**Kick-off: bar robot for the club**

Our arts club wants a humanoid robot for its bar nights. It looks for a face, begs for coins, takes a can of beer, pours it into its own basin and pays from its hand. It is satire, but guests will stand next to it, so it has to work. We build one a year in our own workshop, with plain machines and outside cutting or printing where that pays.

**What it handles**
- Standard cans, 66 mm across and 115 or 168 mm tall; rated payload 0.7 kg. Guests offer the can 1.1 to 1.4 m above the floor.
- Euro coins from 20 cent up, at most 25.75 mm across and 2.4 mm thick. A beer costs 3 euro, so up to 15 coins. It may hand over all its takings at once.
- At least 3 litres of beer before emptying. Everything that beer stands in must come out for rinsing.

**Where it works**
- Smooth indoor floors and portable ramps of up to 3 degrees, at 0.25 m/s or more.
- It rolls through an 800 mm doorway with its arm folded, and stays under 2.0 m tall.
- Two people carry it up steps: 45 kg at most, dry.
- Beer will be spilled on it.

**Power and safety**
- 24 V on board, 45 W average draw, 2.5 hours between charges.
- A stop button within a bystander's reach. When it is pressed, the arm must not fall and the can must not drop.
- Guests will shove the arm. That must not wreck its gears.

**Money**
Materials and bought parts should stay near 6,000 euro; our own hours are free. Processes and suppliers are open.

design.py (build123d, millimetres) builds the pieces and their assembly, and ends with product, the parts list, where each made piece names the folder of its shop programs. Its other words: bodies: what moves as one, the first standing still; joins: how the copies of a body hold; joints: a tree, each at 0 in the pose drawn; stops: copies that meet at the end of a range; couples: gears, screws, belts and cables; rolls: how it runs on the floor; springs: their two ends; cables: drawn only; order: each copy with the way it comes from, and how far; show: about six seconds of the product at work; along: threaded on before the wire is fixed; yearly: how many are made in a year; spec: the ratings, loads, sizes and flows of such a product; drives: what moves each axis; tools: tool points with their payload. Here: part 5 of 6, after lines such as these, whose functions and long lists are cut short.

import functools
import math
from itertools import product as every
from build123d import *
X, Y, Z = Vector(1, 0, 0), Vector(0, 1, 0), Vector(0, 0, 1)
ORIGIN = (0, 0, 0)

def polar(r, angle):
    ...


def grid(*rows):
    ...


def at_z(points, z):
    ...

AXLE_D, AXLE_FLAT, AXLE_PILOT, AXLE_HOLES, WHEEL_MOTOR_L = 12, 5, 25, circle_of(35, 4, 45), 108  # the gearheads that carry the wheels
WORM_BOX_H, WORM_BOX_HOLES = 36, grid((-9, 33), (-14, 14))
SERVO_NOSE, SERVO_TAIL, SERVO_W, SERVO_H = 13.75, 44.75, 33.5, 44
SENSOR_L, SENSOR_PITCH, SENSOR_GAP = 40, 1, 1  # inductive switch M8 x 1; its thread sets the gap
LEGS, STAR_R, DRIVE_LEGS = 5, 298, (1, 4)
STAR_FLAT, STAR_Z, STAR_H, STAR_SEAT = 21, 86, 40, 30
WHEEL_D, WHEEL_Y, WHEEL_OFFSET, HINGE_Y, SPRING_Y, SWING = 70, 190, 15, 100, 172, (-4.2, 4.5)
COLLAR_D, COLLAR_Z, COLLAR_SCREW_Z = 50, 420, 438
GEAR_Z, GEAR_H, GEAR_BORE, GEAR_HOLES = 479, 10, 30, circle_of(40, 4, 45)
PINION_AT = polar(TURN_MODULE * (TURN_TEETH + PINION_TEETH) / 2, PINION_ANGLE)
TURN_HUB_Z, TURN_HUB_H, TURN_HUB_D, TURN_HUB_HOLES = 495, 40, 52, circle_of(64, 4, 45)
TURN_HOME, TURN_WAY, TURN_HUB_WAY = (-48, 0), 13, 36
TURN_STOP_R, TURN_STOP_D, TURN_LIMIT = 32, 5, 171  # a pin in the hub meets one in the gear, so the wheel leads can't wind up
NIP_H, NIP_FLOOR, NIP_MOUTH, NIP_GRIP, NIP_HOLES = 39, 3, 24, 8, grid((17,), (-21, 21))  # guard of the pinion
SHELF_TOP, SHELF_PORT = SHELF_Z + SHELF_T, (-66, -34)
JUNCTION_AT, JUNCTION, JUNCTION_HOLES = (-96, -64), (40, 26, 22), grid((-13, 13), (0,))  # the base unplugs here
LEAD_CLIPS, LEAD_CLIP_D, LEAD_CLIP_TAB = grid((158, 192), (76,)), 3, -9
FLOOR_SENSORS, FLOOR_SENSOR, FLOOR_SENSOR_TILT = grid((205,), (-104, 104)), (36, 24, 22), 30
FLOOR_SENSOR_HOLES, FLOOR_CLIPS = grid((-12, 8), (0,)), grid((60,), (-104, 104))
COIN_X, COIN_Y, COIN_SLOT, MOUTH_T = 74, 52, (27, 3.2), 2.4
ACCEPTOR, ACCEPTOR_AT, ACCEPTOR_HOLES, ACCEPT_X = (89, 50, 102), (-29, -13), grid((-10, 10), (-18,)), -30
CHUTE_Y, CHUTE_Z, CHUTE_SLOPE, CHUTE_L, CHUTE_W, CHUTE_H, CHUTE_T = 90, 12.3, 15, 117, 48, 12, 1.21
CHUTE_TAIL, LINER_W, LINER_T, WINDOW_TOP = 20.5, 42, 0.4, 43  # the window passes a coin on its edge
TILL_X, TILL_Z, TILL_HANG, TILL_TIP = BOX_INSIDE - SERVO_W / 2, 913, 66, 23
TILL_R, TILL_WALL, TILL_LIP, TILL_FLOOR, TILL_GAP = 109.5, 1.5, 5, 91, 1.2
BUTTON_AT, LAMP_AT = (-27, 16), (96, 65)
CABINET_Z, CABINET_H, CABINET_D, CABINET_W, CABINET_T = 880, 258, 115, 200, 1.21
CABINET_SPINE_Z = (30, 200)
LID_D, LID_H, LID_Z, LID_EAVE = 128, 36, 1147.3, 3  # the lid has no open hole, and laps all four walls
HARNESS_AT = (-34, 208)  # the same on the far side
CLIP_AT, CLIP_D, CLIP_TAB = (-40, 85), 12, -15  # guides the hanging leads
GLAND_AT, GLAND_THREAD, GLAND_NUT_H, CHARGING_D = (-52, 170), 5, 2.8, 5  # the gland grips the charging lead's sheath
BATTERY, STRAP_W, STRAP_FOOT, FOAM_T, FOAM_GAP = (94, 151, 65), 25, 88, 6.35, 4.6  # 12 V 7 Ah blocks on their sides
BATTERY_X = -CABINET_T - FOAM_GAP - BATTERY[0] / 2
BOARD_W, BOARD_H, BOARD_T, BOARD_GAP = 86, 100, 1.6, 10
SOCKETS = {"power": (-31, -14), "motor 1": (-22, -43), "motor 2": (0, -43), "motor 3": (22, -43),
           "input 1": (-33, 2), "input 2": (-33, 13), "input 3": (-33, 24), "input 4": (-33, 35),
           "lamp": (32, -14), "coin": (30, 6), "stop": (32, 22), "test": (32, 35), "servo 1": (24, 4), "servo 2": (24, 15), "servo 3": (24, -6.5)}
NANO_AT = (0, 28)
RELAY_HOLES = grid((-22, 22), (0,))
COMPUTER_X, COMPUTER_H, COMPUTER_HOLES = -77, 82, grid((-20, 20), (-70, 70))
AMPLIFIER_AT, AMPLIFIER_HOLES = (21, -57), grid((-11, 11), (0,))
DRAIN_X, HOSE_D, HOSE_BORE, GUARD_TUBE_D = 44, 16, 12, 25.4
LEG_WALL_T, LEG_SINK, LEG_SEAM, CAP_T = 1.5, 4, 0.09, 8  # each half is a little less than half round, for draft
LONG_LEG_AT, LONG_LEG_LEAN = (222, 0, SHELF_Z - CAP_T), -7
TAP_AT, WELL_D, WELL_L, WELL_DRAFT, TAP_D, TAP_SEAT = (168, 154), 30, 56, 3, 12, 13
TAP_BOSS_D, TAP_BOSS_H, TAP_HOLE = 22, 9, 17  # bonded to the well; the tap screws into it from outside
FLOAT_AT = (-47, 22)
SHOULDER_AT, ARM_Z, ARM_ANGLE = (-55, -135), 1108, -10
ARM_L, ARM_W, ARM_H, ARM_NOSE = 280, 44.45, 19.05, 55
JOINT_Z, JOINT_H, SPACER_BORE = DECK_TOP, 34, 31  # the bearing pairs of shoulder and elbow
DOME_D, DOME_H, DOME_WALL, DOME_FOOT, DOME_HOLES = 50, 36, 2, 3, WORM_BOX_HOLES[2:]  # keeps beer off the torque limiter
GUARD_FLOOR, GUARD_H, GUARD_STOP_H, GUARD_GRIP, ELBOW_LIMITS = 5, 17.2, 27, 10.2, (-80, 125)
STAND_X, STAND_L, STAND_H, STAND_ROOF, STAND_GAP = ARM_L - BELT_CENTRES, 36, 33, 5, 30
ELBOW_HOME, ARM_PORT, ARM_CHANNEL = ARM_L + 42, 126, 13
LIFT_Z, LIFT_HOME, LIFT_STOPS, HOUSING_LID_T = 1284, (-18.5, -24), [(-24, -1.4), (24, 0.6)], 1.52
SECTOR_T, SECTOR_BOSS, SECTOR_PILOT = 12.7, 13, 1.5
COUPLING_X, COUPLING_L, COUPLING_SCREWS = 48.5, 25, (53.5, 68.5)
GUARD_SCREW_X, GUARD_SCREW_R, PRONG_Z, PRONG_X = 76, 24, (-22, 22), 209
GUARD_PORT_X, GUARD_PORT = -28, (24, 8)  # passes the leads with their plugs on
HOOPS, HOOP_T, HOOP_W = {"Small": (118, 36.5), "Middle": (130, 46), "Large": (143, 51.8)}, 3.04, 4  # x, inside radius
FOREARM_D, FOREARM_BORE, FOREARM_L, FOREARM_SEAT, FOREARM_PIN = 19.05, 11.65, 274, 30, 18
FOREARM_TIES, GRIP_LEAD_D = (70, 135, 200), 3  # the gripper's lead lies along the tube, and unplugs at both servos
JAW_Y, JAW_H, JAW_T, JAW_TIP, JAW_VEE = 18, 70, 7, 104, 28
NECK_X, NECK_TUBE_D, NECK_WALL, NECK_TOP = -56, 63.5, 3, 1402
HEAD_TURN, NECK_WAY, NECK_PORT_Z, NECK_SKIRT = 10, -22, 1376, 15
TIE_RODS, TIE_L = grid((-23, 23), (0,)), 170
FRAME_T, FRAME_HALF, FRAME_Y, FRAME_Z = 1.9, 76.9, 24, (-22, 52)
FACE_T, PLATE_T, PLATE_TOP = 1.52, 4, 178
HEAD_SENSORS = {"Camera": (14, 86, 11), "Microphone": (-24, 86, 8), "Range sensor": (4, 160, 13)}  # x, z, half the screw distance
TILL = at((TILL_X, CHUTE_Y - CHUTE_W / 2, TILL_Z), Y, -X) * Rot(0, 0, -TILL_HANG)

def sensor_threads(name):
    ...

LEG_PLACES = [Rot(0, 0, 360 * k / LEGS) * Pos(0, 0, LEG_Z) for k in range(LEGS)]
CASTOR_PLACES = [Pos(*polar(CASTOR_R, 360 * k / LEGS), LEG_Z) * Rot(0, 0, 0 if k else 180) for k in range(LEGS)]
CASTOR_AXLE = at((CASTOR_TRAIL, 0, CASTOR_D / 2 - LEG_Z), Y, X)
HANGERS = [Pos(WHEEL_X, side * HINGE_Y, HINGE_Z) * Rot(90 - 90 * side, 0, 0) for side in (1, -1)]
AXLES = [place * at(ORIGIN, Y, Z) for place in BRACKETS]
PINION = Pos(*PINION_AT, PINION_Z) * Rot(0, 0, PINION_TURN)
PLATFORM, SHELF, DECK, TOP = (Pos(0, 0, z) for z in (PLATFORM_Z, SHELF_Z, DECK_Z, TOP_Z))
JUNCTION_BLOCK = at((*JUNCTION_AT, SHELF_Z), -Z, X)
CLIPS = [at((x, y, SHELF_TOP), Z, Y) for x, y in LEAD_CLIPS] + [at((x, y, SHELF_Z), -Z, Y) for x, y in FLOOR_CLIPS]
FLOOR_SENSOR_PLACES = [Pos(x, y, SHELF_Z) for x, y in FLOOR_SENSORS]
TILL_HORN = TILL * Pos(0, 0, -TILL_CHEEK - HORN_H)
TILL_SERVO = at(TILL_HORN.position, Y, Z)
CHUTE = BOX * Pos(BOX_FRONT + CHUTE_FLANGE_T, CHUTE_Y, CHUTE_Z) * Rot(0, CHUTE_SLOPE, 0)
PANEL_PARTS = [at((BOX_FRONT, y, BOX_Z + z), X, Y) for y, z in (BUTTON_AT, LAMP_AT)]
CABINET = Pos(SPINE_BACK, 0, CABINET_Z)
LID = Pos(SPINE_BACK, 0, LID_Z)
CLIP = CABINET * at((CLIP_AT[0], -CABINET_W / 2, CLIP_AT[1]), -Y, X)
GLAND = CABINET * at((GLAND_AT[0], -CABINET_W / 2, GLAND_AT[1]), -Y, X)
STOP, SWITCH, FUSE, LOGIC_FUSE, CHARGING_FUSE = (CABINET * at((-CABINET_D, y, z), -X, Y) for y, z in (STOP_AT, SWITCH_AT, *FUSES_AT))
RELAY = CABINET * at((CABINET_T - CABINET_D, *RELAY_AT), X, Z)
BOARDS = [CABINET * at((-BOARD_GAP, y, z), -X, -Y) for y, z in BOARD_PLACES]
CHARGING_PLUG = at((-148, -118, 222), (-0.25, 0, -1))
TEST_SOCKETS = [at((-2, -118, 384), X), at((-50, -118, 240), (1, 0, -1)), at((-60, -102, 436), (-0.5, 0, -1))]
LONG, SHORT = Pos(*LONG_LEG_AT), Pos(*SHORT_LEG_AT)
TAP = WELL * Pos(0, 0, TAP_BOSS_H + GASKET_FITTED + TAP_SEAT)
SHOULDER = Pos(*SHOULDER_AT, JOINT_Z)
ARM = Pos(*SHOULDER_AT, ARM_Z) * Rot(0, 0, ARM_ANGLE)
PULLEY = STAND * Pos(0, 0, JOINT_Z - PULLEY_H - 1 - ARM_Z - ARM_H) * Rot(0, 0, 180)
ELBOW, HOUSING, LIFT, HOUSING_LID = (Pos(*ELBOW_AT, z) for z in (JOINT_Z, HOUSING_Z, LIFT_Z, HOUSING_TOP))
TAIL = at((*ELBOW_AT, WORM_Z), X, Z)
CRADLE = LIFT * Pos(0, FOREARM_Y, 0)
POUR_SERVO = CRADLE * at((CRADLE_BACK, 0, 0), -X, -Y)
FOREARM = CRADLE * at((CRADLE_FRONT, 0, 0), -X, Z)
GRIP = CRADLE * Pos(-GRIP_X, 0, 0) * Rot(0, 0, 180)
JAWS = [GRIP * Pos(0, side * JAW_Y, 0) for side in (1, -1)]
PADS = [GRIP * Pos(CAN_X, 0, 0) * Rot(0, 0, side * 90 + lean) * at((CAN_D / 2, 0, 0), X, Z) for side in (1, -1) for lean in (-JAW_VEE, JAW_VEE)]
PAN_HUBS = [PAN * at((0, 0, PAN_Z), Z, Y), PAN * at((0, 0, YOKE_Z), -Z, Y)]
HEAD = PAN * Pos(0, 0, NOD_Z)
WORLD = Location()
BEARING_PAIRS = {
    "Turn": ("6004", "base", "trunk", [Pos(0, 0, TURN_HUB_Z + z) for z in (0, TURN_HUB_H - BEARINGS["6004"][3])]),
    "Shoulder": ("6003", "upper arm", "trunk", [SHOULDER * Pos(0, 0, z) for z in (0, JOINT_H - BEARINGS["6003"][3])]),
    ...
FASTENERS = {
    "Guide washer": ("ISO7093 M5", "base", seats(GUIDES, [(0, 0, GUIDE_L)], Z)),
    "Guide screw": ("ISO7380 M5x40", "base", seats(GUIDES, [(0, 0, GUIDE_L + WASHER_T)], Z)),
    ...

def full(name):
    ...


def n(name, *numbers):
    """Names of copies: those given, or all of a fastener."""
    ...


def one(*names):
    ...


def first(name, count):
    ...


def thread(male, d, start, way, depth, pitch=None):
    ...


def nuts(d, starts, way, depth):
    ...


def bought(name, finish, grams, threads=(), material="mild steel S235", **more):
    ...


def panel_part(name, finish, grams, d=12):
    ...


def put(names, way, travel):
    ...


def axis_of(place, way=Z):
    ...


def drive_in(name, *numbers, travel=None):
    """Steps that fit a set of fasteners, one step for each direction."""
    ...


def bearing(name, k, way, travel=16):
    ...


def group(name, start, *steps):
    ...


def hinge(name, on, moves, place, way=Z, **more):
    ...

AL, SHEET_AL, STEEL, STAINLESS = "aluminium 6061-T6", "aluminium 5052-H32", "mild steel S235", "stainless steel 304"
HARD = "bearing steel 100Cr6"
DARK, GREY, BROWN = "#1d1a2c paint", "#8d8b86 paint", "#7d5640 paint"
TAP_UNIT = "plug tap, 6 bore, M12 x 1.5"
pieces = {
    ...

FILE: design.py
    "Floor sensor": bought("USB time-of-flight depth sensor 5 V, 8 x 8 zones over 60 x 60 degrees", "#5e4936 plastic", 15, nuts(3, at_z(FLOOR_SENSOR_HOLES, 0), -Z, 7), "ABS"),
    "Home sensor": bought("inductive home switch M8 x 1, 2 mm on all metals, 24 V, NPN", "steel", 15, [thread(True, 8, ORIGIN, Z, SENSOR_L, SENSOR_PITCH)]),
    "Guest sensor": bought("ultrasonic proximity sensor, 12 barrel, 24 V, NPN", "#3a2c2c paint", 25),
    "Gusset": bought("die-cast corner bracket for slot 8 profile", DARK, 70, material="aluminium A380"),
    "Slot nut": bought("slot nut M5 for slot 8", "zinc steel", 7, nuts(5, [ORIGIN], -Z, 4)),
    "Coin box grommet": bought("grommet 30 x 26 for 1.5 sheet", "black rubber", 2, material="rubber EPDM"),
    "Cabinet grommet": bought("grommet 30 x 26 for 1.2 sheet", "black rubber", 2, material="rubber EPDM"),
    "Shelf grommet": bought("grommet 30 x 26 for 6.35 plate", "black rubber", 3, material="rubber EPDM"),
    "Funnel grommet": bought("grommet 21 x 16.2 for 6.35 plate", "black rubber", 2, material="rubber EPDM"),
    **{f"{name} liner": bought(f"self-adhesive UHMW-PE tape {LINER_W} x {LINER_T}, {length} long", "clear", 2, material="HDPE", flexible=True)
       for name, length in (("Chute", CHUTE_TAIL + CHUTE_L), ("Till", TILL_LIP + TILL_FLOOR))},
    "Cable gland": bought("plated brass cable gland M12 x 1.5 with strain relief, for 3 to 6.5", "chrome", 11, [thread(True, 12, ORIGIN, -Z, GLAND_THREAD, 1.5)]),
    "Gland nut": bought("plated brass gland nut M12 x 1.5", "chrome", 2, [thread(False, 12, ORIGIN, Z, GLAND_NUT_H, 1.5)]),
    "Harness clip": bought(f"nylon P-clip {CLIP_D}", "black plastic", 2, material="PA6"),
    "Lead clip": bought("nylon P-clip 3", "black plastic", 0.7, material="PA6"),
    "Junction block": bought("plug and socket block, 2 x 6 poles, 24 V 5 A", "black plastic", 20, nuts(3, at_z(JUNCTION_HOLES, 0), Z, 7), "PA6"),
    "Guard grommet": bought("tube end grommet 22.4 x 17", "black rubber", 2, material="rubber EPDM"),
    "Forearm tie": bought("cable tie 3.6 x 100", "#d8cdb4 plastic", 0.4, material="PA6", flexible=True),
    "Arm cable tie": bought("cable tie 4.8 x 200", "black plastic", 1, material="PA6", flexible=True),
    "Elbow cable tie": bought("cable tie 4.8 x 200", "#a8382c plastic", 1, material="PA6", flexible=True),
    "Harness tie": bought("cable tie 4.8 x 100", "#a8382c plastic", 0.4, material="PA6", flexible=True),
    "Coin acceptor": bought("euro coin validator, 3.5 inch format, 24 V 0.15 A, top entry, accept and reject exits, release and inhibit inputs, pulse output",
                            "black plastic", 220, nuts(3, at_z(ACCEPTOR_HOLES, 0), -Z, 7), "ABS"),
    "Coin return button": panel_part("push button M12, 24 V 1 A", "black plastic", 8),
    "Credit lamp": panel_part("LED indicator M12, 24 V 20 mA", "#a39a88 plastic", 6),
    "Stop button": panel_part("latching emergency stop button 22 mm, three positive-opening contacts, 24 V 6 A", "#c0281e plastic", 50, 22),
    "Stop button nut": bought("ring nut M22 x 1", "black plastic", 2, [thread(False, 22, ORIGIN, Z, 4, 1)], "PA6-GF30 V0"),
    "Main switch": panel_part("toggle switch M12, 24 V 20 A", "steel", 25),
    "Fuse holder": panel_part("panel fuse holder M12 with fuse 15 A", "black plastic", 12),
    "Logic fuse holder": panel_part("panel fuse holder M12 with fuse 3 A", "black plastic", 12),
    "Charging fuse holder": panel_part("panel fuse holder M12 with fuse 4 A", "black plastic", 12),
    "Motor relay": bought("relay with terminal block, 24 V coil with diode, 30 A contact", "black plastic", 80, nuts(4, at_z(RELAY_HOLES, 0), Z, 9.6), "PBT-GF30 V0"),
    "Amplifier": bought("USB audio amplifier 5 V 3 W", "#14121f plastic", 50, nuts(3, at_z(AMPLIFIER_HOLES, 0), Z, 7), "ABS"),
    "Charging plug": bought("shrouded charging plug, 2 poles and a drive-inhibit pin, 24 V 5 A", "#14121f plastic", 8, material="PA6"),
    "Test socket": bought("shrouded test socket 2 mm", "#5e4936 plastic", 0.5, material="PA6"),
    "Battery": bought("sealed lead battery 12 V 7 Ah, 151 x 65 x 94", "dark grey plastic", 2250, material="ABS"),
    "Computer": bought("fanless box computer 9 to 36 V 15 W", "#4b4552 paint", 1100, nuts(4, at_z(COMPUTER_HOLES, 0), Z, 9.6), AL),
    "Drain": bought("tank drain M20 x 1.5 with 12 hose barb", "black plastic", 14, [thread(True, 20, ORIGIN, -Z, 38, 1.5)], "PP"),
    "Beer hose": bought("silicone hose 12 x 16", "clear", 70, material="silicone", flexible=True, tube=HOSE_D),
    "Hose clip": bought("worm drive hose clip 12 to 20", "stainless steel", 12, material=STAINLESS),
    "Funnel": bought("stainless funnel 76", "stainless steel", 55, material=STAINLESS),
    "Level switch": bought("float switch M8 with plug-in lead, 24 V 0.5 A", "#3a2c2c plastic", 12, [thread(True, 8, ORIGIN, Z, 10)], "PP"),
    "Drain tap": bought(TAP_UNIT, "#3a2c2c plastic", 9, [thread(True, TAP_D, (0, 0, -TAP_SEAT), -Z, 11, 1.5)], "PP"),
    "Drain tap plug": bought(TAP_UNIT, "#cdbf9f plastic", 3, material="HDPE"),
    "Elbow pulley": bought("toothed pulley HTD 5M, 12 teeth, 8 bore", "aluminium", 12, nuts(4, [(8, 0, 16.5)], -X, 4), AL),
    "Elbow belt": bought("toothed belt HTD 5M-350, 9 wide", "black rubber", 12, material="rubber CR", flexible=True),
    "Coupling": bought("beam coupling 19 x 25, 8 to 8", "aluminium", 15, nuts(4, [(9.5, 0, x - COUPLING_X) for x in COUPLING_SCREWS], -X, 5.5), AL),
    "Nod pin": bought("shoulder screw ISO 7379 8 x 8, M6", "steel", 11, [thread(True, 6, ORIGIN, -Z, 11)]),
    "Speaker": bought("speaker 60, 8 ohm 3 W", "black plastic", 70),
    "Camera": bought("USB camera 5 V with M12 lens", "#14121f plastic", 30, nuts(3, at_z(sensor_threads("Camera"), 0), Z, 7), "ABS"),
    "Microphone": bought("USB microphone 5 V", "#6b4f48 plastic", 15, nuts(3, at_z(sensor_threads("Microphone"), 0), Z, 7), "ABS"),
    "Range sensor": bought("ultrasonic range sensor 5 V", "#14121f plastic", 15, nuts(3, at_z(sensor_threads("Range sensor"), 0), Z, 7), "ABS"),
    **{f"{name} bearing {ring}": {"bought": f"BEARING {size}"} if size != "628" else bought("sealed ball bearing 628, 8 x 24 x 8", "steel", 4 if ring == "inner" else 13, material=HARD)
       for name, (size, *_) in BEARING_PAIRS.items() for ring in ("inner", "outer")},
    **{full(name): {"bought": standard} for name, (standard, _, _) in FASTENERS.items()},
    **{name: bought(f"hardened dowel pin {FASTENERS[name][0]}", "steel", grams, material=HARD)
       for name, grams in (("Gear stop pin", 2.5), ("Hub stop pin", 3.4), ("Lift stop pin", 13), ("Hinge pin", 22))},
    **{name: bought(f"spring pin {FASTENERS[name][0]}", "blackened steel", grams, material="spring steel")
       for name, grams in (("Stalk pin", 0.8), ("Sector pin", 2.5), ("Forearm pin", 1.3))},
    "Guide washer": bought("large washer ISO7093 M5", "blackened steel", 1.5),
    "Long leg screw": bought("knurled thumb screw DIN464 M4x30", "blackened steel", 10, [thread(True, 4, ORIGIN, -Z, 30)]),
}
pieces["Spindle"]["threads"] = [thread(True, 20, (0, 0, TURN_HUB_Z + TURN_HUB_H + 2 - COLLAR_Z), Z, 10, 1.5)]
pieces["Neck cap"]["threads"] = nuts(4, at_z(TIE_RODS, 0), Z, 12)
pieces["Tap boss"]["threads"] = [thread(False, TAP_D, ORIGIN, Z, LEG_WALL_T + 1 + TAP_BOSS_H, 1.5)]
pieces["Shoulder motor"]["threads"] += nuts(4, at_z(DOME_HOLES, -WORM_BOX_H), Z, 9)
CASTORS, SIDES = range(1, LEGS + 1), ((1, "left"), (2, "right"))

bodies = {
    "base": [],
    **{f"castor {k}": n("Castor fork", k) for k in CASTORS},
    **{f"castor wheel {k}": n("Castor wheel", k) for k in CASTORS},
    **{f"{side} swing": n("Wheel bracket", k) + n("Wheel motor", k) for k, side in SIDES},
    "left wheel": n("Wheel motor shaft", 1) + n("Drive wheel", 1),
    "right wheel": n("Wheel motor shaft", 2) + n("Drive wheel", 2),
    "trunk": one("Turn hub", "Turn motor", "Platform", "Pinion guard", "Drive cover", "Home sensor", "Shelf", "Shelf grommet", "Spine", "Gusset", "Deck", "Top plate", "Coin box",
                 "Coin box cover", "Coin box grommet", "Coin hatch", "Coin mouth", "Coin acceptor", "Till servo", "Coin chute", "Chute flange", "Chute liner",
                 "Coin return button", "Credit lamp", "Palm carrier", "Palm stalk", "Palm", "Cabinet", "Cabinet back", "Terminal cover", "Cabinet lid", "Battery strap",
                 "Stop button", "Stop button nut", "Main switch", "Fuse holder", "Logic fuse holder", "Motor relay", "Amplifier", "Charging plug", "Harness tie",
                 "Base board", "Arm board", "Junction block", "Harness clip", "Guard grommet", "Computer", "Basin", "Basin seat",
                 "Drain gasket", "Drain", "Beer hose", "Hose clip", "Hose guard", "Funnel", "Funnel grommet", "Strainer", "Long leg right half", "Long leg left half",
                 "Long leg collar", "Long leg cap", "Short leg right half", "Short leg left half", "Short leg cap", "Level switch", "Tap gasket", "Drain tap",
                 "Shoulder block", "Bearing spacer", "Motor plate", "Shoulder motor", "Pan servo", "Neck tube", "Neck cap",
                 "Tap boss", "Deck filler", "Limiter dome", "Charging fuse holder", "Cable gland", "Gland nut")
    + [copy for name in ("Lower rod", "Upper rod", "Rod foot", "Slot nut", "Deck post", "Lead clip") for copy in first(name, 4)]
    + [copy for name in ("Battery pad", "Test socket") for copy in first(name, 3)]
    + [copy for name in ("Cabinet grommet", "Battery", "Leg hanger", "Floor sensor") for copy in first(name, 2)],
    "turn pinion": one("Turn motor shaft", "Turn pinion", "Slip hub", "Slip hub nut"),
    "till": one("Till servo horn", "Coin till", "Till liner"),
    "tap plug": one("Drain tap plug"),
    "upper arm": one("Shoulder motor shaft", "Shoulder key", "Shoulder shaft", "Upper arm", "Elbow shaft", "Motor stand", "Elbow motor", "Elbow belt",
                     "Elbow motor cap", "Belt guard", "Arm cable tie", "Elbow cable tie") + n("Home sensor", 2) + first("Joint sleeve", 2),
    "elbow pulley": one("Elbow motor shaft", "Elbow pulley"),
    "elbow": one("Elbow hub", "Lift housing", "Housing lid", "Motor neck", "Lift motor", "Motor guard", "Small hoop", "Middle hoop", "Large hoop")
    + first("Bearing cap", 4) + first("Guest sensor", 2) + n("Home sensor", 3) + n("Bearing spacer", 2),
    "worm": one("Worm", "Coupling", "Lift motor shaft"),
    "cradle": one("Worm sector", "Lift shaft", "Cradle", "Pour servo") + first("Sector spacer", 2),
    "forearm": one("Pour servo horn", "Roll spindle", "Forearm", "Gripper frame", "Grip servo") + first("Forearm tie", 3),
    "driven jaw": one("Grip servo horn", "Driven jaw", "Jaw gear", "Grip spring") + n("Jaw pad", 1, 2),
    "idle jaw": one("Idle jaw") + n("Jaw gear", 2) + n("Jaw pad", 3, 4),
    "yoke": one("Pan servo horn", "Pan shaft", "Yoke", "Nod bush", "Nod servo horn") + first("Pan hub", 2),
    "head": one("Nod pin", "Nod servo", "Head frame", "Face disc", "Speaker", "Face strap", "Head plate", "Sensor frame", *HEAD_SENSORS, "Cross rod",
                "Red eyeball", "White eyeball", "Red pupil", "Dark pupil") + first("Eye rod", 2) + first("Rod clamp", 8),
}
for name, (_, body, _) in FASTENERS.items():
    bodies[body] += n(name)
for name, (_, inner, outer, _) in BEARING_PAIRS.items():
    bodies[inner] += first(f"{name} bearing inner", 2)
    bodies[outer] += first(f"{name} bearing outer", 2)

joins = [
    *[["Star hub-1", copy, "weld"] for copy in first("Star leg", 3) + first("Drive leg", 2) + one("Post")],  # MIG fillets
    ["Coin chute-1", "Chute flange-1", "weld"],  # TIG, from outside the channel
    ["Chute liner-1", "Coin chute-1", "glue"], ["Till liner-1", "Coin till-1", "glue"],  # the tape's own adhesive
    *[[f"{name} bearing outer-{k}", f"{housing}-1", "press"] for k in (1, 2) for name, housing in (
        ("Turn", "Turn hub"), ("Shoulder", "Shoulder block"), ("Elbow", "Elbow hub"), ("Worm", "Lift housing"), ("Lift", "Lift housing"),
        ("Roll", "Cradle"), ("Pan", "Neck cap"))],
    *[[ring, "Worm-1", "press"] for ring in first("Worm bearing inner", 2)],
    *[[f"Hinge pin-{k}", f"Wheel hanger-{k}", "press"] for k in (1, 2)],
    # Retaining compound of the grade that can be taken apart
    *[[f"{name} bearing inner-{k}", f"{shaft}-1", "glue"] for k in (1, 2) for name, shaft in (("Lift", "Lift shaft"), ("Roll", "Roll spindle"), ("Pan", "Pan shaft"))],
    # These clinch into the sheet with a collar that is drawn plain
    *[[standoff, "Cabinet-1", "press"] for standoff in n("Board standoff")],
    *[[nut, "Head frame-1", "press"] for nut in n("Frame nut")],
    *[[*one(a, b), "press"] for a, b in (("Sector pin", "Worm sector"), ("Sector pin", "Lift shaft"), ("Forearm pin", "Forearm"), ("Forearm pin", "Roll spindle"),
                                        ("Stalk pin", "Palm stalk"), ("Stalk pin", "Palm carrier"), ("Gear stop pin", "Turn gear"), ("Hub stop pin", "Turn hub"),
                                        ("Nod bush", "Yoke"))],
    # Rubber that is pushed on, and pulled off, by hand
    *[[*one(a, b), "press"] for a, b in (("Beer hose", "Drain"), ("Beer hose", "Funnel"), ("Guard grommet", "Hose guard"), ("Funnel", "Funnel grommet"))],
    *[[pin, "Lift housing-1", "press"] for pin in n("Lift stop pin")],
    *[[tie, "Upper arm-1", "tie"] for tie in one("Arm cable tie", "Elbow cable tie")],
    *[[tie, "Forearm-1", "tie"] for tie in first("Forearm tie", 3)],
    *[[pin, "Idle jaw-1", "glue"] for pin in n("Idle jaw pin")],
    *[[*one(a, b), "glue"] for a, b in (
        ("Driven jaw pin", "Driven jaw"), ("Driven heel pin", "Driven jaw"), ("Idle heel pin", "Idle jaw"),
        ("Elbow motor cap", "Elbow motor"), ("Palm", "Palm stalk"), ("Hose guard", "Deck"), ("Tap boss", "Long leg right half"), ("Speaker", "Face disc"), ("Red pupil", "Red eyeball"),
        ("Dark pupil", "White eyeball"), *[(f"{size} hoop", "Motor guard") for size in HOOPS],
        *[(f"{leg} leg {a}", f"{leg} leg {b}") for leg, top in (("Long", "collar"), ("Short", "cap"))
          for a, b in (("right half", "left half"), ("right half", top), ("left half", top))])],
    *[[f"Jaw pad-{k}", "Driven jaw-1" if k < 3 else "Idle jaw-1", "glue"] for k in (1, 2, 3, 4)],
    *[[sensor, "Motor guard-1", "glue"] for sensor in first("Guest sensor", 2)],
    *[["Cross rod-1", rod, "solder"] for rod in first("Eye rod", 2)],
    ["Battery pad-1", "Cabinet-1", "glue"], ["Battery pad-2", "Cabinet-1", "glue"], ["Battery pad-3", "Battery strap-1", "glue"],
    ["Hose clip-1", "Beer hose-1", "clamp"],
    ["Coin box grommet-1", "Coin box-1", "snap"], ["Cabinet grommet-1", "Cabinet-1", "snap"], ["Cabinet grommet-2", "Cabinet-1", "snap"],
    ["Shelf grommet-1", "Shelf-1", "snap"], ["Funnel grommet-1", "Shelf-1", "snap"],
]

joints = [
    *[hinge(f"castor swivel {k}", "base", f"castor {k}", place) for k, place in enumerate(CASTOR_PLACES, 1)],
    *[hinge(f"castor wheel {k}", f"castor {k}", f"castor wheel {k}", place * CASTOR_AXLE) for k, place in enumerate(CASTOR_PLACES, 1)],
    *[hinge(f"{side} swing", "base", f"{side} swing", place, way, range=list(SWING)) for (_, side), place, way in zip(SIDES, HANGERS, (X, -X))],
    hinge("left wheel", "left swing", "left wheel", AXLES[0]),
    hinge("right wheel", "right swing", "right wheel", AXLES[1], -Z),
    hinge("body turn", "base", "trunk", PLATFORM, range=[-TURN_LIMIT, TURN_LIMIT]),
    hinge("turn pinion", "trunk", "turn pinion", PINION),
    hinge("till", "trunk", "till", TILL_HORN, range=[0, TILL_HANG + TILL_TIP]),
    hinge("drain tap", "trunk", "tap plug", TAP, X, holds_by=one("Drain tap", "Drain tap plug")),
    hinge("shoulder", "trunk", "upper arm", SHOULDER, range=[-115, 5], after={"elbow": 60}),
    # The can is taken and poured in front, with the elbow at -47 or under. The arm folds past the neck only when empty, swung out and lifted,
    # with the head turned aside. Between elbow -10 and -70 the forearm crosses the elbow's motor, and even level it leaves a finger 25 over the cap
    hinge("elbow", "upper arm", "elbow", ELBOW, range=[ARM_ANGLE + limit for limit in ELBOW_LIMITS], after={"shoulder": -80, "lift": 50}),
    hinge("elbow pulley", "upper arm", "elbow pulley", PULLEY),
    hinge("lift", "elbow", "cradle", LIFT, Y, range=[0, 60]),
    hinge("worm", "elbow", "worm", TAIL),
    hinge("pour", "cradle", "forearm", FOREARM, range=[0, 135]),
    hinge("grip", "forearm", "driven jaw", JAWS[0], range=[-8, 16]),
    hinge("idle jaw", "forearm", "idle jaw", JAWS[1]),
    hinge("head pan", "trunk", "yoke", PAN_HUBS[0], range=[-HEAD_TURN, 180 - HEAD_TURN]),
    hinge("chin nod", "yoke", "head", HEAD, X, range=[-15, 35]),
]

SIDE, NAPE = axis_of(HEAD, X), axis_of(HEAD, Y)
order = [
    # Star and wheels
    group("star", one("Star hub"), put(one("Post"), Z, STAR_SEAT + 5),
          [put([leg], axis_of(place, X), 30) for leg, place in zip(("Star leg-1", "Drive leg-1", "Star leg-2", "Star leg-3", "Drive leg-2"), LEG_PLACES)]),
    {"put": ["@star"]},
    put(first("Wheel hanger", 2), -Z, 10), *drive_in("Hanger screw"),
    put(first("Spring guide", 2), -Z, 10), put(first("Wheel spring", 2), -Z, 35), put(first("Wheel bracket", 2), -Z, 30), *drive_in("Hinge pin"),
    *drive_in("Guide washer"), *drive_in("Guide screw"),
    *[step for (k, side), axle in zip(SIDES, AXLES) for step in (
        put(n("Wheel motor", k) + n("Wheel motor shaft", k), -axis_of(axle), 30), *drive_in(f"{side.title()} motor screw"),
        group(f"wheel {k}", n("Drive wheel", k), drive_in(f"{side.title()} wheel set screw", travel=36)), put([f"@wheel {k}"], axis_of(axle), 50))],
    *[put([f"Castor {part}-{k}" for part in ("stem", "fork", "wheel")], -Z, 25) for k in CASTORS],
    # Body turn
    put(one("Spindle"), Z, 45), *drive_in("Collar set screw"),
    group("gear", one("Turn gear"), drive_in("Gear stop pin")), put(["@gear"], Z, 75), *drive_in("Gear screw"),
    group("platform", one("Turn hub"), drive_in("Hub stop pin"), bearing("Turn", 1, -Z), put(one("Turn sleeve"), Z, 32), bearing("Turn", 2, Z),
          put(one("Platform"), -Z, 18), drive_in("Turn hub screw"),
          put(one("Turn motor", "Turn motor shaft"), Z, 30), drive_in("Turn motor screw"),
          group("pinion", one("Slip hub"), put(one("Turn pinion"), -Z, 30), put(one("Slip hub nut"), -Z, 15)), put(["@pinion"], -Z, 25), drive_in("Pinion set screw"),
          put(n("Home sensor", 1), Z, 20), drive_in("Turn sensor nut", travel=30), put(first("Lower rod", 4), Z, 10), drive_in("Platform screw")),
    put(["@platform"], Z, 75), *drive_in("Spindle nut"), put(one("Drive cover"), Z, 170), *drive_in("Drive cover screw"),
    put(one("Pinion guard"), -Z, NIP_H + 5), *drive_in("Pinion guard screw", travel=35),
    # Shelf, spine and the clear legs
    group("shelf", one("Shelf"), put(one("Shelf grommet", "Funnel grommet"), Z, 15), put(first("Rod foot", 4), Z, 10), put(first("Upper rod", 4), Z, 12), drive_in("Upper rod screw"),
          put(one("Junction block"), -Z, 10), drive_in("Junction screw"), put(first("Lead clip", 2), Z, 10), put(n("Lead clip", 3, 4), -Z, 10), drive_in("Shelf clip screw"),
          put(first("Floor sensor", 2), -Z, 10), drive_in("Floor sensor screw"),
          put(one("Spine"), Z, 10), drive_in("Spine foot bolt"),
          put(n("Slot nut", 1), Z, 420), put(one("Gusset"), X, 20), drive_in("Gusset screw")),
    put(["@shelf"], Z, 20), *drive_in("Shelf screw"),
    group("long cap", one("Long leg cap"), put(one("Strainer", "Level switch"), -Z, 14), drive_in("Strainer screw")),
    group("tap", one("Drain tap", "Drain tap plug"), put(one("Tap gasket"), Y, 15)),
    group("long leg", one("Long leg right half"), put(one("Tap boss"), -Y, 10), put(one("Long leg left half"), Y, 20),
          put(one("Long leg collar"), axis_of(Rot(0, -LONG_LEG_LEAN, 0)), 20), put(["@long cap"], Z, 110), put(["@tap"], -Y, 15)),
    {"put": ["@long leg"], "path": [[0, 0, -3], [300, 0, 0]]},
    *[{"put": n("Long leg screw", k, k + 1), "path": [[0, 0, -32], [0, side * 120, 0]]} for k, side in ((1, 1), (3, -1))],
    group("short leg", one("Short leg left half"), put(one("Short leg right half"), -Y, 20), put(one("Short leg cap"), Z, 10)), put(["@short leg"], -Y, 80),
    put(first("Leg hanger", 2), -Y, 70), *drive_in("Short leg screw"), put(one("Funnel"), Z, 30),
    # Coin unit
    group("palm", one("Palm carrier"), put(one("Palm stalk"), X, 120), drive_in("Stalk pin", travel=70), put(one("Palm"), X, 40)),
    group("till", one("Till servo", "Till servo horn"), put(one("Coin till"), Y, 10), drive_in("Till screw", travel=50), put(one("Till liner"), -axis_of(TILL, X), 110)),
    group("chute", one("Chute flange"), put(one("Coin chute"), axis_of(CHUTE, X), 25), put(one("Chute liner"), axis_of(CHUTE, X), 145)),
    group("coin box", one("Coin box"), put(one("Coin box grommet"), -X, 10), put(["@palm"], -Z, 20), drive_in("Carrier screw")),
    put(n("Slot nut", 2), Z, 200), put(["@coin box"], Z, 330), *drive_in("Coin box screw", travel=115), *drive_in("Coin box spine screw"),
    {"put": ["@till"], "path": [[-5, 0, 0], [0, 0, 180]]}, *drive_in("Till servo screw"), put(["@chute"], axis_of(CHUTE, X), 30), *drive_in("Chute screw"),
    put(one("Coin return button", "Credit lamp"), X, 25), *drive_in("Panel nut", 1, 2, travel=25),
    put(one("Coin box cover"), Z, 110), *drive_in("Coin cover screw"),
    group("hatch", one("Coin hatch"), put(one("Coin acceptor"), -Z, 10), put(one("Coin mouth"), Z, 10), drive_in("Acceptor screw")),
    put(["@hatch"], Z, 110), *drive_in("Hatch screw"),
    # Deck and cabinet
    put(n("Slot nut", 3), Z, 240), put(n("Slot nut", 4), Z, 70),
    group("deck", one("Shoulder block"), put(one("Deck"), -Z, 10), drive_in("Shoulder block screw"), put(one("Deck filler"), -Z, 10), drive_in("Deck filler screw"),
          bearing("Shoulder", 1, Z, 60), put(n("Bearing spacer", 1), Z, 50), put(n("Joint sleeve", 1), Z, 50), bearing("Shoulder", 2, Z, 40),
          put(first("Deck post", 4), Z, 10), drive_in("Deck post screw")),
    put(["@deck"], Z, 20), *drive_in("Spine head bolt"), put(one("Hose guard"), Z, 150), put(one("Guard grommet"), Z, 10),
    group("cabinet", one("Cabinet"), put(n("Board standoff"), X, 14), put(n("Cabinet grommet", 1), -Y, 10), put(n("Cabinet grommet", 2), Y, 10),
          put(one("Harness clip"), -Y, 10), drive_in("Clip screw"), put(one("Cable gland"), -Y, 12), put(one("Gland nut"), Y, 10)),
    put(["@cabinet"], -X, 60), *drive_in("Cabinet spine screw"), *drive_in("Cabinet deck screw"),
    put(one("Base board", "Arm board"), -X, 120), *drive_in("Board screw"),
    put(n("Battery pad", 1, 2), -X, 120), put(n("Battery", 1), -X, 120), put(n("Battery", 2), -X, 120),
    group("strap", one("Battery strap"), put(n("Battery pad", 3), -Z, 10)), put(["@strap"], -X, 90), *drive_in("Strap screw"),
    group("back", one("Cabinet back"), put(one("Stop button", "Main switch", "Fuse holder", "Logic fuse holder", "Charging fuse holder"), -X, 45),
          put(one("Stop button nut"), X, 45), drive_in("Panel nut", 3, 4, 5, 6, travel=40),
          put(one("Motor relay", "Terminal cover"), X, 20), drive_in("Relay screw"), drive_in("Terminal cover screw")),
    put(["@back"], -X, 50), *drive_in("Cabinet back screw"),
    group("lid", one("Cabinet lid"), put(one("Computer"), Z, 10), drive_in("Computer screw")),
    put(["@lid"], Z, 45), *drive_in("Lid screw"),
    # Arm
    group("elbow drive", one("Motor stand"), put(one("Elbow motor", "Elbow motor shaft"), Z, 30), drive_in("Elbow motor screw"), put(one("Elbow pulley"), -Z, 30),
          drive_in("Pulley set screw", travel=20), put(one("Elbow motor cap"), Z, 65)),
    group("elbow", one("Elbow hub"), bearing("Elbow", 2, -Z, 50), put(n("Bearing spacer", 2), -Z, 40), put(n("Joint sleeve", 2), -Z, 40), bearing("Elbow", 1, -Z, 25),
          put(one("Lift housing"), Z, 30), drive_in("Housing screw")),
    group("upper arm", one("Upper arm"), put(one("Shoulder shaft", "Elbow shaft"), Z, 10), drive_in("Arm bolt"), put(n("Home sensor", 2), -Z, 40), drive_in("Elbow sensor nut"),
          put(one("Belt guard"), Z, 65), drive_in("Belt guard screw", travel=36), put(["@elbow"], Z, 60), drive_in("Joint nut", 2, travel=131), put(["@elbow drive"], Z, 32),
          {"put": one("Elbow belt"), "in_place": "threaded"},  # endless: it lies in the guard's groove before hub and stand come down
          drive_in("Stand screw")),
    {"put": ["@upper arm"], "path": [[0, 0, -111], [0, -100, 0]]}, *drive_in("Joint nut", 1, travel=62), put(one("Shoulder key"), axis_of(ARM, X), 10),
    group("shoulder drive", one("Motor plate"), put(one("Shoulder motor", "Shoulder motor shaft"), Z, 30), drive_in("Shoulder motor screw")),
    put(["@shoulder drive"], Z, 45), *drive_in("Motor plate screw"), put(one("Limiter dome"), Z, 20), *drive_in("Dome screw"),
    put(one("Worm"), X, 80), bearing("Worm", 1, -X), bearing("Worm", 2, X, 35), put(n("Bearing cap", 1), -X, 10), put(n("Bearing cap", 2), X, 28),
    put(one("Worm sector"), Z, 70), put(n("Sector spacer", 1), Y, 30), put(n("Sector spacer", 2), -Y, 30), bearing("Lift", 1, Y), bearing("Lift", 2, -Y),
    put(n("Bearing cap", 3), Y, 10), put(n("Bearing cap", 4), -Y, 10), *drive_in("Bearing cap screw"),
    put(one("Lift shaft"), -Y, 70), *drive_in("Sector pin", travel=56), put(n("Home sensor", 3), Y, 30), *drive_in("Lift sensor nut", travel=20),
    *drive_in("Lift stop pin"), put(one("Housing lid"), Z, 55), *drive_in("Housing lid screw"),
    group("coupling", one("Lift motor", "Lift motor shaft"), put(one("Coupling"), -X, 15), drive_in("Coupling set screw", 2), put(one("Motor neck"), -X, 55),
          drive_in("Lift motor screw", travel=50)),
    put(["@coupling"], X, 30), *drive_in("Motor neck screw"), *drive_in("Coupling set screw", 1, travel=22),
    group("guard", one("Motor guard"), [put(one(f"{size} hoop"), -X, 90) for size in reversed(HOOPS)], put(first("Guest sensor", 2), X, 18)),
    put(["@guard"], X, 120), *drive_in("Guard screw"),
    group("roll drive", one("Pour servo", "Pour servo horn"), put(one("Roll spindle"), -X, 10), drive_in("Roll spindle screw")),
    group("gripper", one("Gripper frame"), put(one("Grip servo", "Grip servo horn"), -Y, 40), drive_in("Grip servo screw", travel=30), put(n("Jaw gear", 1), Z, 15),
          group("driven jaw", one("Driven jaw"), [put(n("Jaw pad", k), -axis_of(PADS[k - 1]), 8) for k in (1, 2)]), put(["@driven jaw"], -X, 50),
          drive_in("Jaw screw"), drive_in("Driven jaw pin"),
          group("idle jaw", one("Idle jaw"), [put(n("Jaw pad", k), -axis_of(PADS[k - 1]), 8) for k in (3, 4)], put(n("Jaw gear", 2), -Z, 10), drive_in("Jaw gear screw")),
          put(["@idle jaw"], Y, 50), drive_in("Idle jaw pin"),
          put(one("Grip spring"), -Y, 60), drive_in("Driven heel pin"), drive_in("Idle heel pin")),
    group("forearm", one("Cradle"), bearing("Roll", 1, -X), bearing("Roll", 2, X, 25), put(["@roll drive"], X, 100), drive_in("Pour servo screw"),
          put(one("Forearm"), -X, 35), drive_in("Forearm pin"),
          put(["@gripper"], -X, 30), drive_in("Wrist bolt"), drive_in("Wrist nut")),
    put(["@forearm"], -Y, 20), *drive_in("Cradle screw"),
    # Neck, basin and head
    group("neck cap", one("Neck cap"), bearing("Pan", 1, -Z), bearing("Pan", 2, Z, 26), drive_in("Tie rod", travel=14)),
    group("top", one("Top plate"), put(one("Pan servo", "Pan servo horn"), -Z, 10), drive_in("Pan servo screw"),
          put(one("Amplifier"), -Z, 10), drive_in("Amplifier screw"), put(one("Basin seat"), Z, 10), drive_in("Basin seat screw"), put(n("Pan hub", 1), Z, 10),
          drive_in("Pan hub screw", 1, 2, 3, 4), put(one("Neck tube"), Z, 25), put(["@neck cap"], Z, 175), drive_in("Tie nut", travel=50),
          put(one("Pan shaft"), Z, 195), drive_in("Pan set screw", 1, travel=32)),
    put(["@top"], Z, 60), *drive_in("Top plate screw"),
    put(one("Basin"), Z, 30), put(one("Drain gasket"), Z, 40), put(one("Drain"), Z, 100), *drive_in("Drain nut", travel=45),
    put(one("Hose clip"), -Z, 25), {"put": one("Beer hose"), "in_place": "threaded"},
    group("yoke", one("Yoke"), put(one("Nod bush"), SIDE, 10), put(n("Pan hub", 2), -Z, 10), drive_in("Pan hub screw", 5, 6, 7, 8)),
    put(["@yoke"], Z, 25), *drive_in("Pan set screw", 2, travel=32),
    group("head frame", one("Head frame"), drive_in("Frame nut", travel=6)),
    group("face", one("Face disc"), put(one("Speaker"), NAPE, 35), put(one("Face strap"), -NAPE, 10), drive_in("Face strap screw"), put(["@head frame"], NAPE, 10),
          drive_in("Face disc screw"), put(one("Nod servo", "Nod servo horn"), -SIDE, 60), drive_in("Nod servo screw")),
    put(["@face"], Z, 90), *drive_in("Nod horn screw"), put(one("Nod pin"), -SIDE, 22), *drive_in("Nod nut"),
    group("eyes", n("Eye rod", 1), put(one("Cross rod"), SIDE, 10), put(n("Eye rod", 2), SIDE, 10),
          put(n("Rod clamp", 7, 8), -Z, 60), put(n("Rod clamp", 1, 4), -Z, 15), put(n("Rod clamp", 2, 5), Z, 36), put(n("Rod clamp", 3, 6), Z, 16),
          drive_in("Clamp set screw"), put(one("Red eyeball", "White eyeball"), -NAPE, 10), drive_in("Eye screw", travel=55), put(one("Red pupil", "Dark pupil"), -NAPE, 12)),
    group("head plate", one("Head plate"), put(one("Sensor frame"), -NAPE, 10), put(one(*HEAD_SENSORS), -NAPE, 10), drive_in("Sensor screw"),
          put(["@eyes"], -NAPE, 40), drive_in("Holder screw")),
    put(["@head plate"], Z, 80), *drive_in("Head plate screw"),
    put(one("Charging plug") + first("Test socket", 3), -Y, 30),
    {"put": one("Arm cable tie", "Elbow cable tie", "Harness tie") + first("Forearm tie", 3), "in_place": "tied"},
]

# Cables: a route is a list of corners, each on a body.

def on(body, *points, place=WORLD):
    return [(body, (place * Pos(p)).position) for p in points]


def trunk(*points):
    return on("trunk", *points)


def spread(k, pitch):
    """Where the k-th cable lies in a bundle."""
    return polar(0.62 * pitch * math.sqrt(k + 0.5), 137.5 * k)


def bundled(route, k, pitch=3.2):
    ways = [(b - a).normalized() for (_, a), (_, b) in zip(route, route[1:])]
    shift = Plane(ORIGIN, z_dir=ways[0]).from_local_coords(spread(k, pitch))
    shifted = []
    for (body, corner), come, go in zip(route, ways[:1] + ways, ways + ways[-1:]):
        mitre = (come + go).normalized()
        shifted.append((body, corner + shift - come * (shift.dot(mitre) / come.dot(mitre))))
        shift -= mitre * 2 * shift.dot(mitre)
    return shifted


def cable(d, colour, route):
    """Rounds each corner, to four diameters' radius where it is square and wider where it is slight."""
    runs = [b - a for (_, a), (_, b) in zip(route, route[1:])]
    ways = [run.normalized() for run in runs]
    turns = [math.radians(max(a.get_angle(b), 2)) for a, b in zip(ways, ways[1:])]
    needs = [0] + [math.tan(turn / 2) for turn in turns] + [0]
    rooms = [(run.length - 0.5) / (a + b) for run, a, b in zip(runs, needs, needs[1:])]
    through = [(*route[0], ways[0])]
    for k, ((body, corner), turn) in enumerate(zip(route[1:], turns)):
        back = needs[k + 1] * min(rooms[k], rooms[k + 1], max(4 * d, 1.6 * d / (1 / math.cos(turn / 2) - 1)))
        through += [(body, corner - ways[k] * back, ways[k]), (body, corner + ways[k + 1] * back, ways[k + 1])]
    through.append((*route[-1], ways[-1]))
    return {"d": d, "finish": f"{colour} plastic",
            "through": [[body, [round(v, 2) for v in point], [round(v, 4) for v in way]] for body, point, way in through]}


def pair(d, route):
    """Two wires side by side, which part at each end to their own terminals."""
    red, black = (bundled(route, k, 1.2 * d) for k in (0, 1))
    for end in (0, -1):
        body, middle = route[end]
        apart = (black[end][1] - red[end][1]).normalized() * TERMINAL_PITCH / 2
        red[end], black[end] = (body, middle - apart), (body, middle + apart)
    return [cable(d, RED, red), cable(d, BLACK, black)]


def socket(board, name, pole=0):
    x, y = SOCKETS[name]
    return on("trunk", *grid((x + 2.5 * pole,), (y,), (8.6, 32)), place=BOARDS[board])


def terminal(place, depth, side=0, way=-1):
    return on("trunk", (0, side, way * depth), (0, side, way * (depth + 20)), place=place)


def relay(x, y):
    return on("trunk", (x, y, 30), (x, y, 52), place=RELAY)


def battery(k, tab, out):
    x, y, z = BATTERY_X - BATTERY[0] / 2 - 3, 10 - BATTERY[1] / 2, CABINET_T + k * BATTERY[2] + tab
    return on("trunk", (x, y, z), (x, y - out, z), place=CABINET)


def computer(y, z):
    return on("trunk", (COMPUTER_X + 32, y, z), (COMPUTER_X + 50, y, z), place=LID)


def side_port(k):
    u, v = spread(k, 3.7)
    return on("trunk", *[(HARNESS_AT[0] + u, y, HARNESS_AT[1] + v) for y in (-88, -120 - v / 2)], place=CABINET)


def over_lid(k, height):
    """Out through the far wall, down in a drip loop, and up to that height over the lid."""
    (x, z), top = HARNESS_AT, LID_Z - CABINET_Z + height
    return bundled(on("trunk", (x, 84, z), (x, 122, z), (x, 122, z - 44), (x + 44, 122, z - 44), (x + 44, 122, top), place=CABINET), k, 4)


def to_computer(k, y, z):
    return over_lid(k, z) + computer(y, z)[::-1]


def usb(board):
    x = NANO_AT[0]
    return on("trunk", (x, BOARD_H / 2 + 2, 5), (x, BOARD_H / 2 + 20, 5), (x, BOARD_H / 2 + 20, 32), place=BOARDS[board])


def junction(x, k):
    return on("trunk", (x, 10 * k - 5, JUNCTION[2]), (x, 10 * k - 5, JUNCTION[2] + 30), place=JUNCTION_BLOCK)


def to_junction(k):
    return bundled(TO_SHELF + trunk((*SHELF_PORT, 616)), k, 4) + junction(10, k)[::-1]


def to_wheel(k):
    """The right one has a spare loop over the star."""
    side = 1 - 2 * k
    x = 2.5 * side
    under = [(22, 16, 46)] if side > 0 else [(-16, -44, STAR_Z - 18), (-14, -50, 130), (46, -40, 130), (44, -26, 56)]
    return (junction(-10, k) + bundled(trunk((-54, -38, 580), (-28, -32, 586), (-28, -16, 626)), k, 4) + trunk((x, 0, 626), (x, 0, 575))
            + on("base", (x, 0, 150), (x, 0, STAR_Z - 18), *under) + on(f"{SIDES[k][1]} swing", (0, 0, -WHEEL_MOTOR_L - 30), (0, 0, -WHEEL_MOTOR_L), place=AXLES[k]))


def to_floor_sensor(k):
    side, x = 2 * k - 1, COMPUTER_X - 8 - 8 * k
    under = [(-20, -56, 646), (-44, -44, 640)] if side < 0 else [(-20, 60, 652), (-60, 16, 642)]
    return (on("trunk", (x, -92, 28), (x, -112, 28), (x, -112, -126 - 4 * k), place=LID) + trunk((-80, -110, 1000 - 6 * k))
            + bundled(TO_SHELF[1:-1] + trunk((*SHELF_PORT, 640)), 6 + k, 4) + trunk(*under)
            + on("trunk", *grid((0,), (-25, 25), (LEAD_CLIP_D / 2 + 1.7,)), place=CLIPS[2 + k])
            + on("trunk", (-45, 0, -10), (-FLOOR_SENSOR[0] / 2, 0, -10), place=FLOOR_SENSOR_PLACES[k]))


def charging_core(k):
    """Where a core leaves the charging lead's sheath, inside the gland."""
    return on("trunk", (*polar(4, 120 * k), -26), (*polar(1.2, 120 * k), -GLAND_THREAD), place=GLAND)


def into_guard(y, *inside):
    return on("elbow", (GUARD_PORT_X - 28, y, 94), (GUARD_PORT_X, y, 94), (GUARD_PORT_X, y, 135), *inside, place=TAIL)


def to_head_sensor(k, name):
    x, z, _ = HEAD_SENSORS[name]
    way = 3 * k - 3
    return (computer(NECK_WAY + way, 54 + way)[:1] + bundled(UP_NECK, k, 2.9)
            + on("head", (way, 0, 20), (way, 44, 20), (x, 44, z), (x, FRAME_Y - FACE_T, z), place=HEAD))


BLACK, RED, ORANGE, PALE, DUN = "#1d1a2c", "#a8382c", "#d0763c", "#d8cdb4", "#7d5640"
TERMINAL_PITCH = 5
TO_SHELF = trunk((-70, -122, 1010), (-58, -118, 900), (-64, -100, 800), (-48, -66, 750), (*SHELF_PORT, 715), (*SHELF_PORT, 660))
TO_COIN_BOX = trunk((-58, -122, 1030), (-38, -122, 975), (-36, -112, 933), (-36, -70, 933), (12, -70, 933))

HANGING = (trunk((-86, -124, 1025)) + on("trunk", *grid((0,), (25, -25), (CLIP_D / 2 + 1.7,)), place=CLIP)
           + trunk((-76, -122, 880), (-92, -118, 808), (-107, -118, 724), (-135, -118, 638), (-133, -118, 554), (-143, -118, 467)))
TO_ARM = (trunk((-96, -142, 1052), (-88, -146, 1004), (*SHOULDER_AT, 1004), (*SHOULDER_AT, 1050))
          + on("upper arm", (0, 0, -26), (22, 0, -9), (58, 0, 6), (100, 0, 6), place=ARM))
TO_ELBOW = on("upper arm", (236, 0, 7), (256, 0, -9), place=ARM)
# The loop swings about the elbow's axis, under the arm, so it keeps its length through the whole range
ELBOW_LOOP = on("upper arm", (ARM_L - 3, 0, -14), place=ARM) + on("elbow", (6, 0, -66), (84, 0, -66), (98, 0, -26), place=ELBOW)
UP_NECK = (trunk((NECK_X, NECK_WAY, 1206), (NECK_X, NECK_WAY, 1300), (NECK_X, NECK_WAY + 4, NECK_PORT_Z), (NECK_X, -52, NECK_PORT_Z), (NECK_X, -56, 1422))
           + on("head", (-82, -42, -96), (-72, -34, -68), (-34, -30, -78), (0, -4, -64), (0, -2, -30), place=HEAD))
# A loop over the cradle takes up the forearm's roll
TO_GRIPPER = (on("cradle", (60, 0, SERVO_W / 2), (60, 0, 34), (10, -2, 26), (-40, -6, 34), place=CRADLE)
              + on("forearm", (14, -24, 34), *grid((0,), (-(FOREARM_D + GRIP_LEAD_D) / 2,), (FOREARM_TIES[0] - 14, FOREARM_TIES[-1] + 32)), place=FOREARM)
              + on("forearm", (-72, 28, 0), (-54, 50, 0), (-26, 50, 0), (-26, JAW_Y + SERVO_W / 2, 0), place=GRIP))


def to_arm(k, *further):
    return bundled(TO_ARM + sum(further, []), k)


# Supply: two 12 V 7 Ah batteries in series -> 15 A fuse -> main switch -> 30 A relay -> 24 V motor rail.
#   From the main switch a 3 A fuse feeds the 24 V standing rail, 1.2 A: computer, relay coil, and each board's sensors and 5 V converter.
#   The stop button has a contact in each of the coil's two leads, so no one short holds the relay in; this wiring stays inside the cabinet.
#   Its third contact tells the base board, which shuts all drives off and allows no restart unless the motor rail fell.
#   Controllers and encoders keep their positions, the worms hold the arm, and the gripper's spring holds the can.
#   With every drive at its limit the base board takes 5.3 A and the arm board 8.3 A, each through a 10 A plug and fuse: 14.8 A in all.
#   Resettable fuses of 0.75 A guard the thin leads of inputs and outputs. A divider measures the motor rail, so that the drives stop at 22 V.
# Charging, 2 A: main fuse -> 4 A fuse -> three-core lead, gripped in its gland. The charger ties the third core to the return, which bars every drive.
# Base board: motors 1 to 3 (DRV8871; six cores with the encoder) = left wheel, right wheel (limited to 1.8 A), body turn (1.6 A);
#   inputs 1 to 4 = turn home, level switch, charger, coin return button; stop = the stop button; lamp = credit lamp;
#   coin, five cores = the validator's supply, pulse, return, inhibit and release. It is blocked unless the board pulls inhibit low, which it
#   doesn't with the stop pressed, the till raised, or the price reached. It takes 20 cent and up, so 3 euro are at most 15 coins.
#   The button makes the board pulse release;
#   test = the three loose leads: motor rail, 5 V and return, each behind 10 k, so that a short between them does nothing.
# Arm board: motors 1 to 3 = shoulder (1.1 A), elbow (0.5 A), lift (1.6 A); inputs 1 to 4 = elbow home, lift home, two guest sensors;
#   RS-485 servo bus, four cores, each socket behind a 3 A fuse: 1 = pour, then grip (1.6 and 0.8 A); 2 = pan, then nod (1.1 A each); 3 = till (0.4 A).
#   No joint has a brake.
# Computer, by USB, which also gives their 5 V: each board's Nano, camera, microphone, range sensor, both floor sensors, and the amplifier with the speaker.
#   The robot rolls only the way that its trunk faces, and only while both floor sensors see level, empty floor.
# Every joint has an absolute encoder, so nothing moves to find its zero, and a joint that lags its path is stopped. The home switches check the
#   encoders whenever a mark passes, and so correct the body turn after its hub has slipped.
# The return is tied to the cabinet at its upper spine screw.
# A lead with several cores is drawn as one cable, without its plugs
cables = [
    cable(3, RED, battery(0, 53, 14) + battery(1, 12, 14)[::-1]),
    cable(3, RED, battery(1, 53, 16) + trunk((-150, -82, 1034), (-114, -30, 1034)) + terminal(FUSE, 36, -3)[::-1]),
    cable(3, BLACK, battery(0, 12, 23) + trunk((-150, -88, 1024), (-116, -84, 1040)) + relay(-18, 12)[::-1]),
    cable(3, RED, terminal(FUSE, 36, 3) + terminal(SWITCH, 28, -3)[::-1]),
    cable(3, RED, terminal(SWITCH, 28, 3) + relay(18, -12)[::-1]),
    cable(3, RED, on("trunk", (3, 3, -28), (3, 3, -60), place=SWITCH) + terminal(LOGIC_FUSE, 36, 3)[::-1]),
    cable(2.5, RED, terminal(LOGIC_FUSE, 36, -3) + relay(18, 0)[::-1]),
    *pair(2, terminal(STOP, 42, -6) + relay(6, -12)[::-1]),
    *pair(2, terminal(STOP, 42) + relay(6, 12)[::-1]),
    *pair(1.5, terminal(STOP, 42, 6) + socket(0, "stop")[::-1]),
    cable(2.5, BLACK, relay(-18, 0) + on("trunk", (-30, 0, CABINET_SPINE_Z[1]), (-CABINET_T - 2.75, 0, CABINET_SPINE_Z[1]), place=CABINET)),
    cable(5, BLACK, relay(-18, -12) + socket(0, "power")[::-1]),
    cable(5, BLACK, relay(-6, -12) + socket(1, "power")[::-1]),
    cable(3, BLACK, relay(6, 0) + to_computer(0, 70, 14)),
    cable(2.5, BLACK, usb(0) + to_computer(1, 62, 24)),
    cable(2.5, BLACK, usb(1) + to_computer(2, 78, 32)),
    cable(3, RED, on("trunk", (3, 3, -36), (3, 3, -66), place=FUSE) + on("trunk", (0, 3, -66), (0, 3, -36), place=CHARGING_FUSE)),
    cable(2, RED, terminal(CHARGING_FUSE, 36, -3) + trunk((-106, 40, 1030), (-104, -30, 1030)) + charging_core(0)),
    cable(2, BLACK, relay(-6, 12) + charging_core(1)),
    cable(2, PALE, socket(0, "input 3") + charging_core(2)),
    cable(CHARGING_D, RED, on("trunk", (0, 0, -GLAND_THREAD), (0, 0, 38), (4, -36, 36), place=GLAND)
          + bundled(HANGING + trunk((-133, -118, 411), (-124, -118, 325)), 0, 4.5)[1:] + on("trunk", ORIGIN, place=CHARGING_PLUG)),
    cable(2.5, ORANGE, socket(0, "test", -1) + side_port(0) + bundled(HANGING, 1, 4.5) + trunk((-126, -118, 412), (-66, -118, 390)) + on("trunk", ORIGIN, place=TEST_SOCKETS[0])),
    cable(2.5, PALE, socket(0, "test") + side_port(1) + bundled(HANGING, 2, 4.5) + trunk((-112, -118, 380), (-92, -118, 290)) + on("trunk", ORIGIN, place=TEST_SOCKETS[1])),
    cable(2.5, RED, socket(0, "test", 1) + side_port(2) + bundled(TO_SHELF, 4, 4) + trunk((-58, -50, 600), (-22, -102, 520), (-28, -102, 488)) + on("trunk", ORIGIN, place=TEST_SOCKETS[2])),
    *[cable(3.5, RED, socket(0, f"motor {k + 1}") + side_port(4 + k) + to_junction(k)) for k in (0, 1)],
    *[cable(3.5, RED, to_wheel(k)) for k in (0, 1)],
    cable(3.5, BLACK, socket(0, "motor 3") + side_port(6) + bundled(TO_SHELF, 2, 4)
          + trunk((-48, -7, 585), (-48, -7, 523), (-36, -56, 523), (PINION_AT[0] - 13.5, -56, 523))),
    cable(2.5, PALE, socket(0, "input 1") + side_port(7) + bundled(TO_SHELF, 3, 4) + trunk((*TURN_HOME, 590), (*TURN_HOME, GEAR_Z + GEAR_H + SENSOR_GAP + SENSOR_L))),
    cable(2.5, PALE, socket(0, "input 2") + side_port(8) + bundled(TO_SHELF[:3], 5, 4) + trunk((-40, -72, 722), (-92, -62, 694), (-96, 10, 682), (-50, 58, 678), (112, 62, 678))
          + on("trunk", (0, 18, LEAD_CLIP_D / 2 + 1.7), place=CLIPS[0]) + on("trunk", (0, -20, LEAD_CLIP_D / 2 + 1.7), place=CLIPS[1])
          + on("trunk", (-14, 50, 34), (*FLOAT_AT, 40), (*FLOAT_AT, 10), place=LONG)),
    cable(3.5, BLACK, socket(0, "coin") + side_port(9) + bundled(TO_COIN_BOX, 0, 4) + trunk((16, -20, 960), (16, COIN_Y + ACCEPTOR_AT[1] - ACCEPTOR[1] / 2, 960))),
    cable(2.5, BLACK, socket(0, "input 4") + side_port(10) + bundled(TO_COIN_BOX, 1, 4) + terminal(PANEL_PARTS[0], 20)[::-1]),
    cable(3, BLACK, socket(1, "servo 3") + side_port(11) + bundled(TO_COIN_BOX, 2, 4) + on("trunk", (22, 0, -SERVO_H - 30), (22, 0, -SERVO_H), place=TILL_SERVO)),
    *pair(1.5, socket(0, "lamp") + side_port(12) + bundled(TO_COIN_BOX, 3, 4) + trunk((98, -20, 972), (98, 70, 972), (97, LAMP_AT[0], 956)) + terminal(PANEL_PARTS[1], 20)[:1]),
    *[cable(2.5, PALE, to_floor_sensor(k)) for k in (0, 1)],
    cable(3.5, BLACK, socket(1, "motor 1") + over_lid(3, 40) + trunk((-82, 72, 1187), (-86, -8, 1196), (-86, -39, 1224), (-68.5, -39, 1224))),
    cable(3.5, BLACK, socket(1, "motor 2") + side_port(13) + to_arm(0) + on("upper arm", (ARM_PORT, 0, 4), (ARM_PORT, 0, 132), (STAND_X - 16, 0, 132), place=ARM)),
    cable(3.5, BLACK, socket(1, "motor 3") + side_port(14) + to_arm(1, TO_ELBOW, ELBOW_LOOP) + into_guard(0, (-34, 0, 168), (-16, 0, 168))),
    cable(2.5, RED, socket(1, "input 1") + side_port(15) + to_arm(2, TO_ELBOW)
          + on("upper arm", (296, 0, -15), (ELBOW_HOME, 0, -15), (ELBOW_HOME, 0, JOINT_Z - SENSOR_GAP - SENSOR_L - ARM_Z), place=ARM)),
    cable(2.5, BLACK, socket(1, "input 2") + side_port(16) + to_arm(3, TO_ELBOW, ELBOW_LOOP) + on("elbow", (84, 30, 22), place=ELBOW)
          + on("elbow", (30, 64, -60), (LIFT_HOME[0], 66, LIFT_HOME[1]), (LIFT_HOME[0], SECTOR_T / 2 + SENSOR_GAP + SENSOR_L, LIFT_HOME[1]), place=LIFT)),
    cable(2.5, DUN, socket(1, "input 3") + side_port(17) + to_arm(4, TO_ELBOW, ELBOW_LOOP) + into_guard(-7, (-22, 0, 180), (-22, 0, PRONG_X - 14))),
    cable(2.5, DUN, socket(1, "input 4") + side_port(18) + to_arm(5, TO_ELBOW, ELBOW_LOOP) + into_guard(7, (0, 30, 158), (22, 6, 178), (22, 0, PRONG_X - 14))),
    cable(3, RED, socket(1, "servo 1") + side_port(19) + to_arm(6, TO_ELBOW, ELBOW_LOOP) + on("elbow", (70, -38, 18), (54, -42, 82), place=ELBOW)
          + on("cradle", (0, -32, -SERVO_H - 18), (0, 0, -SERVO_H - 18), (0, 0, -SERVO_H), place=POUR_SERVO)),
    cable(3, RED, TO_GRIPPER),
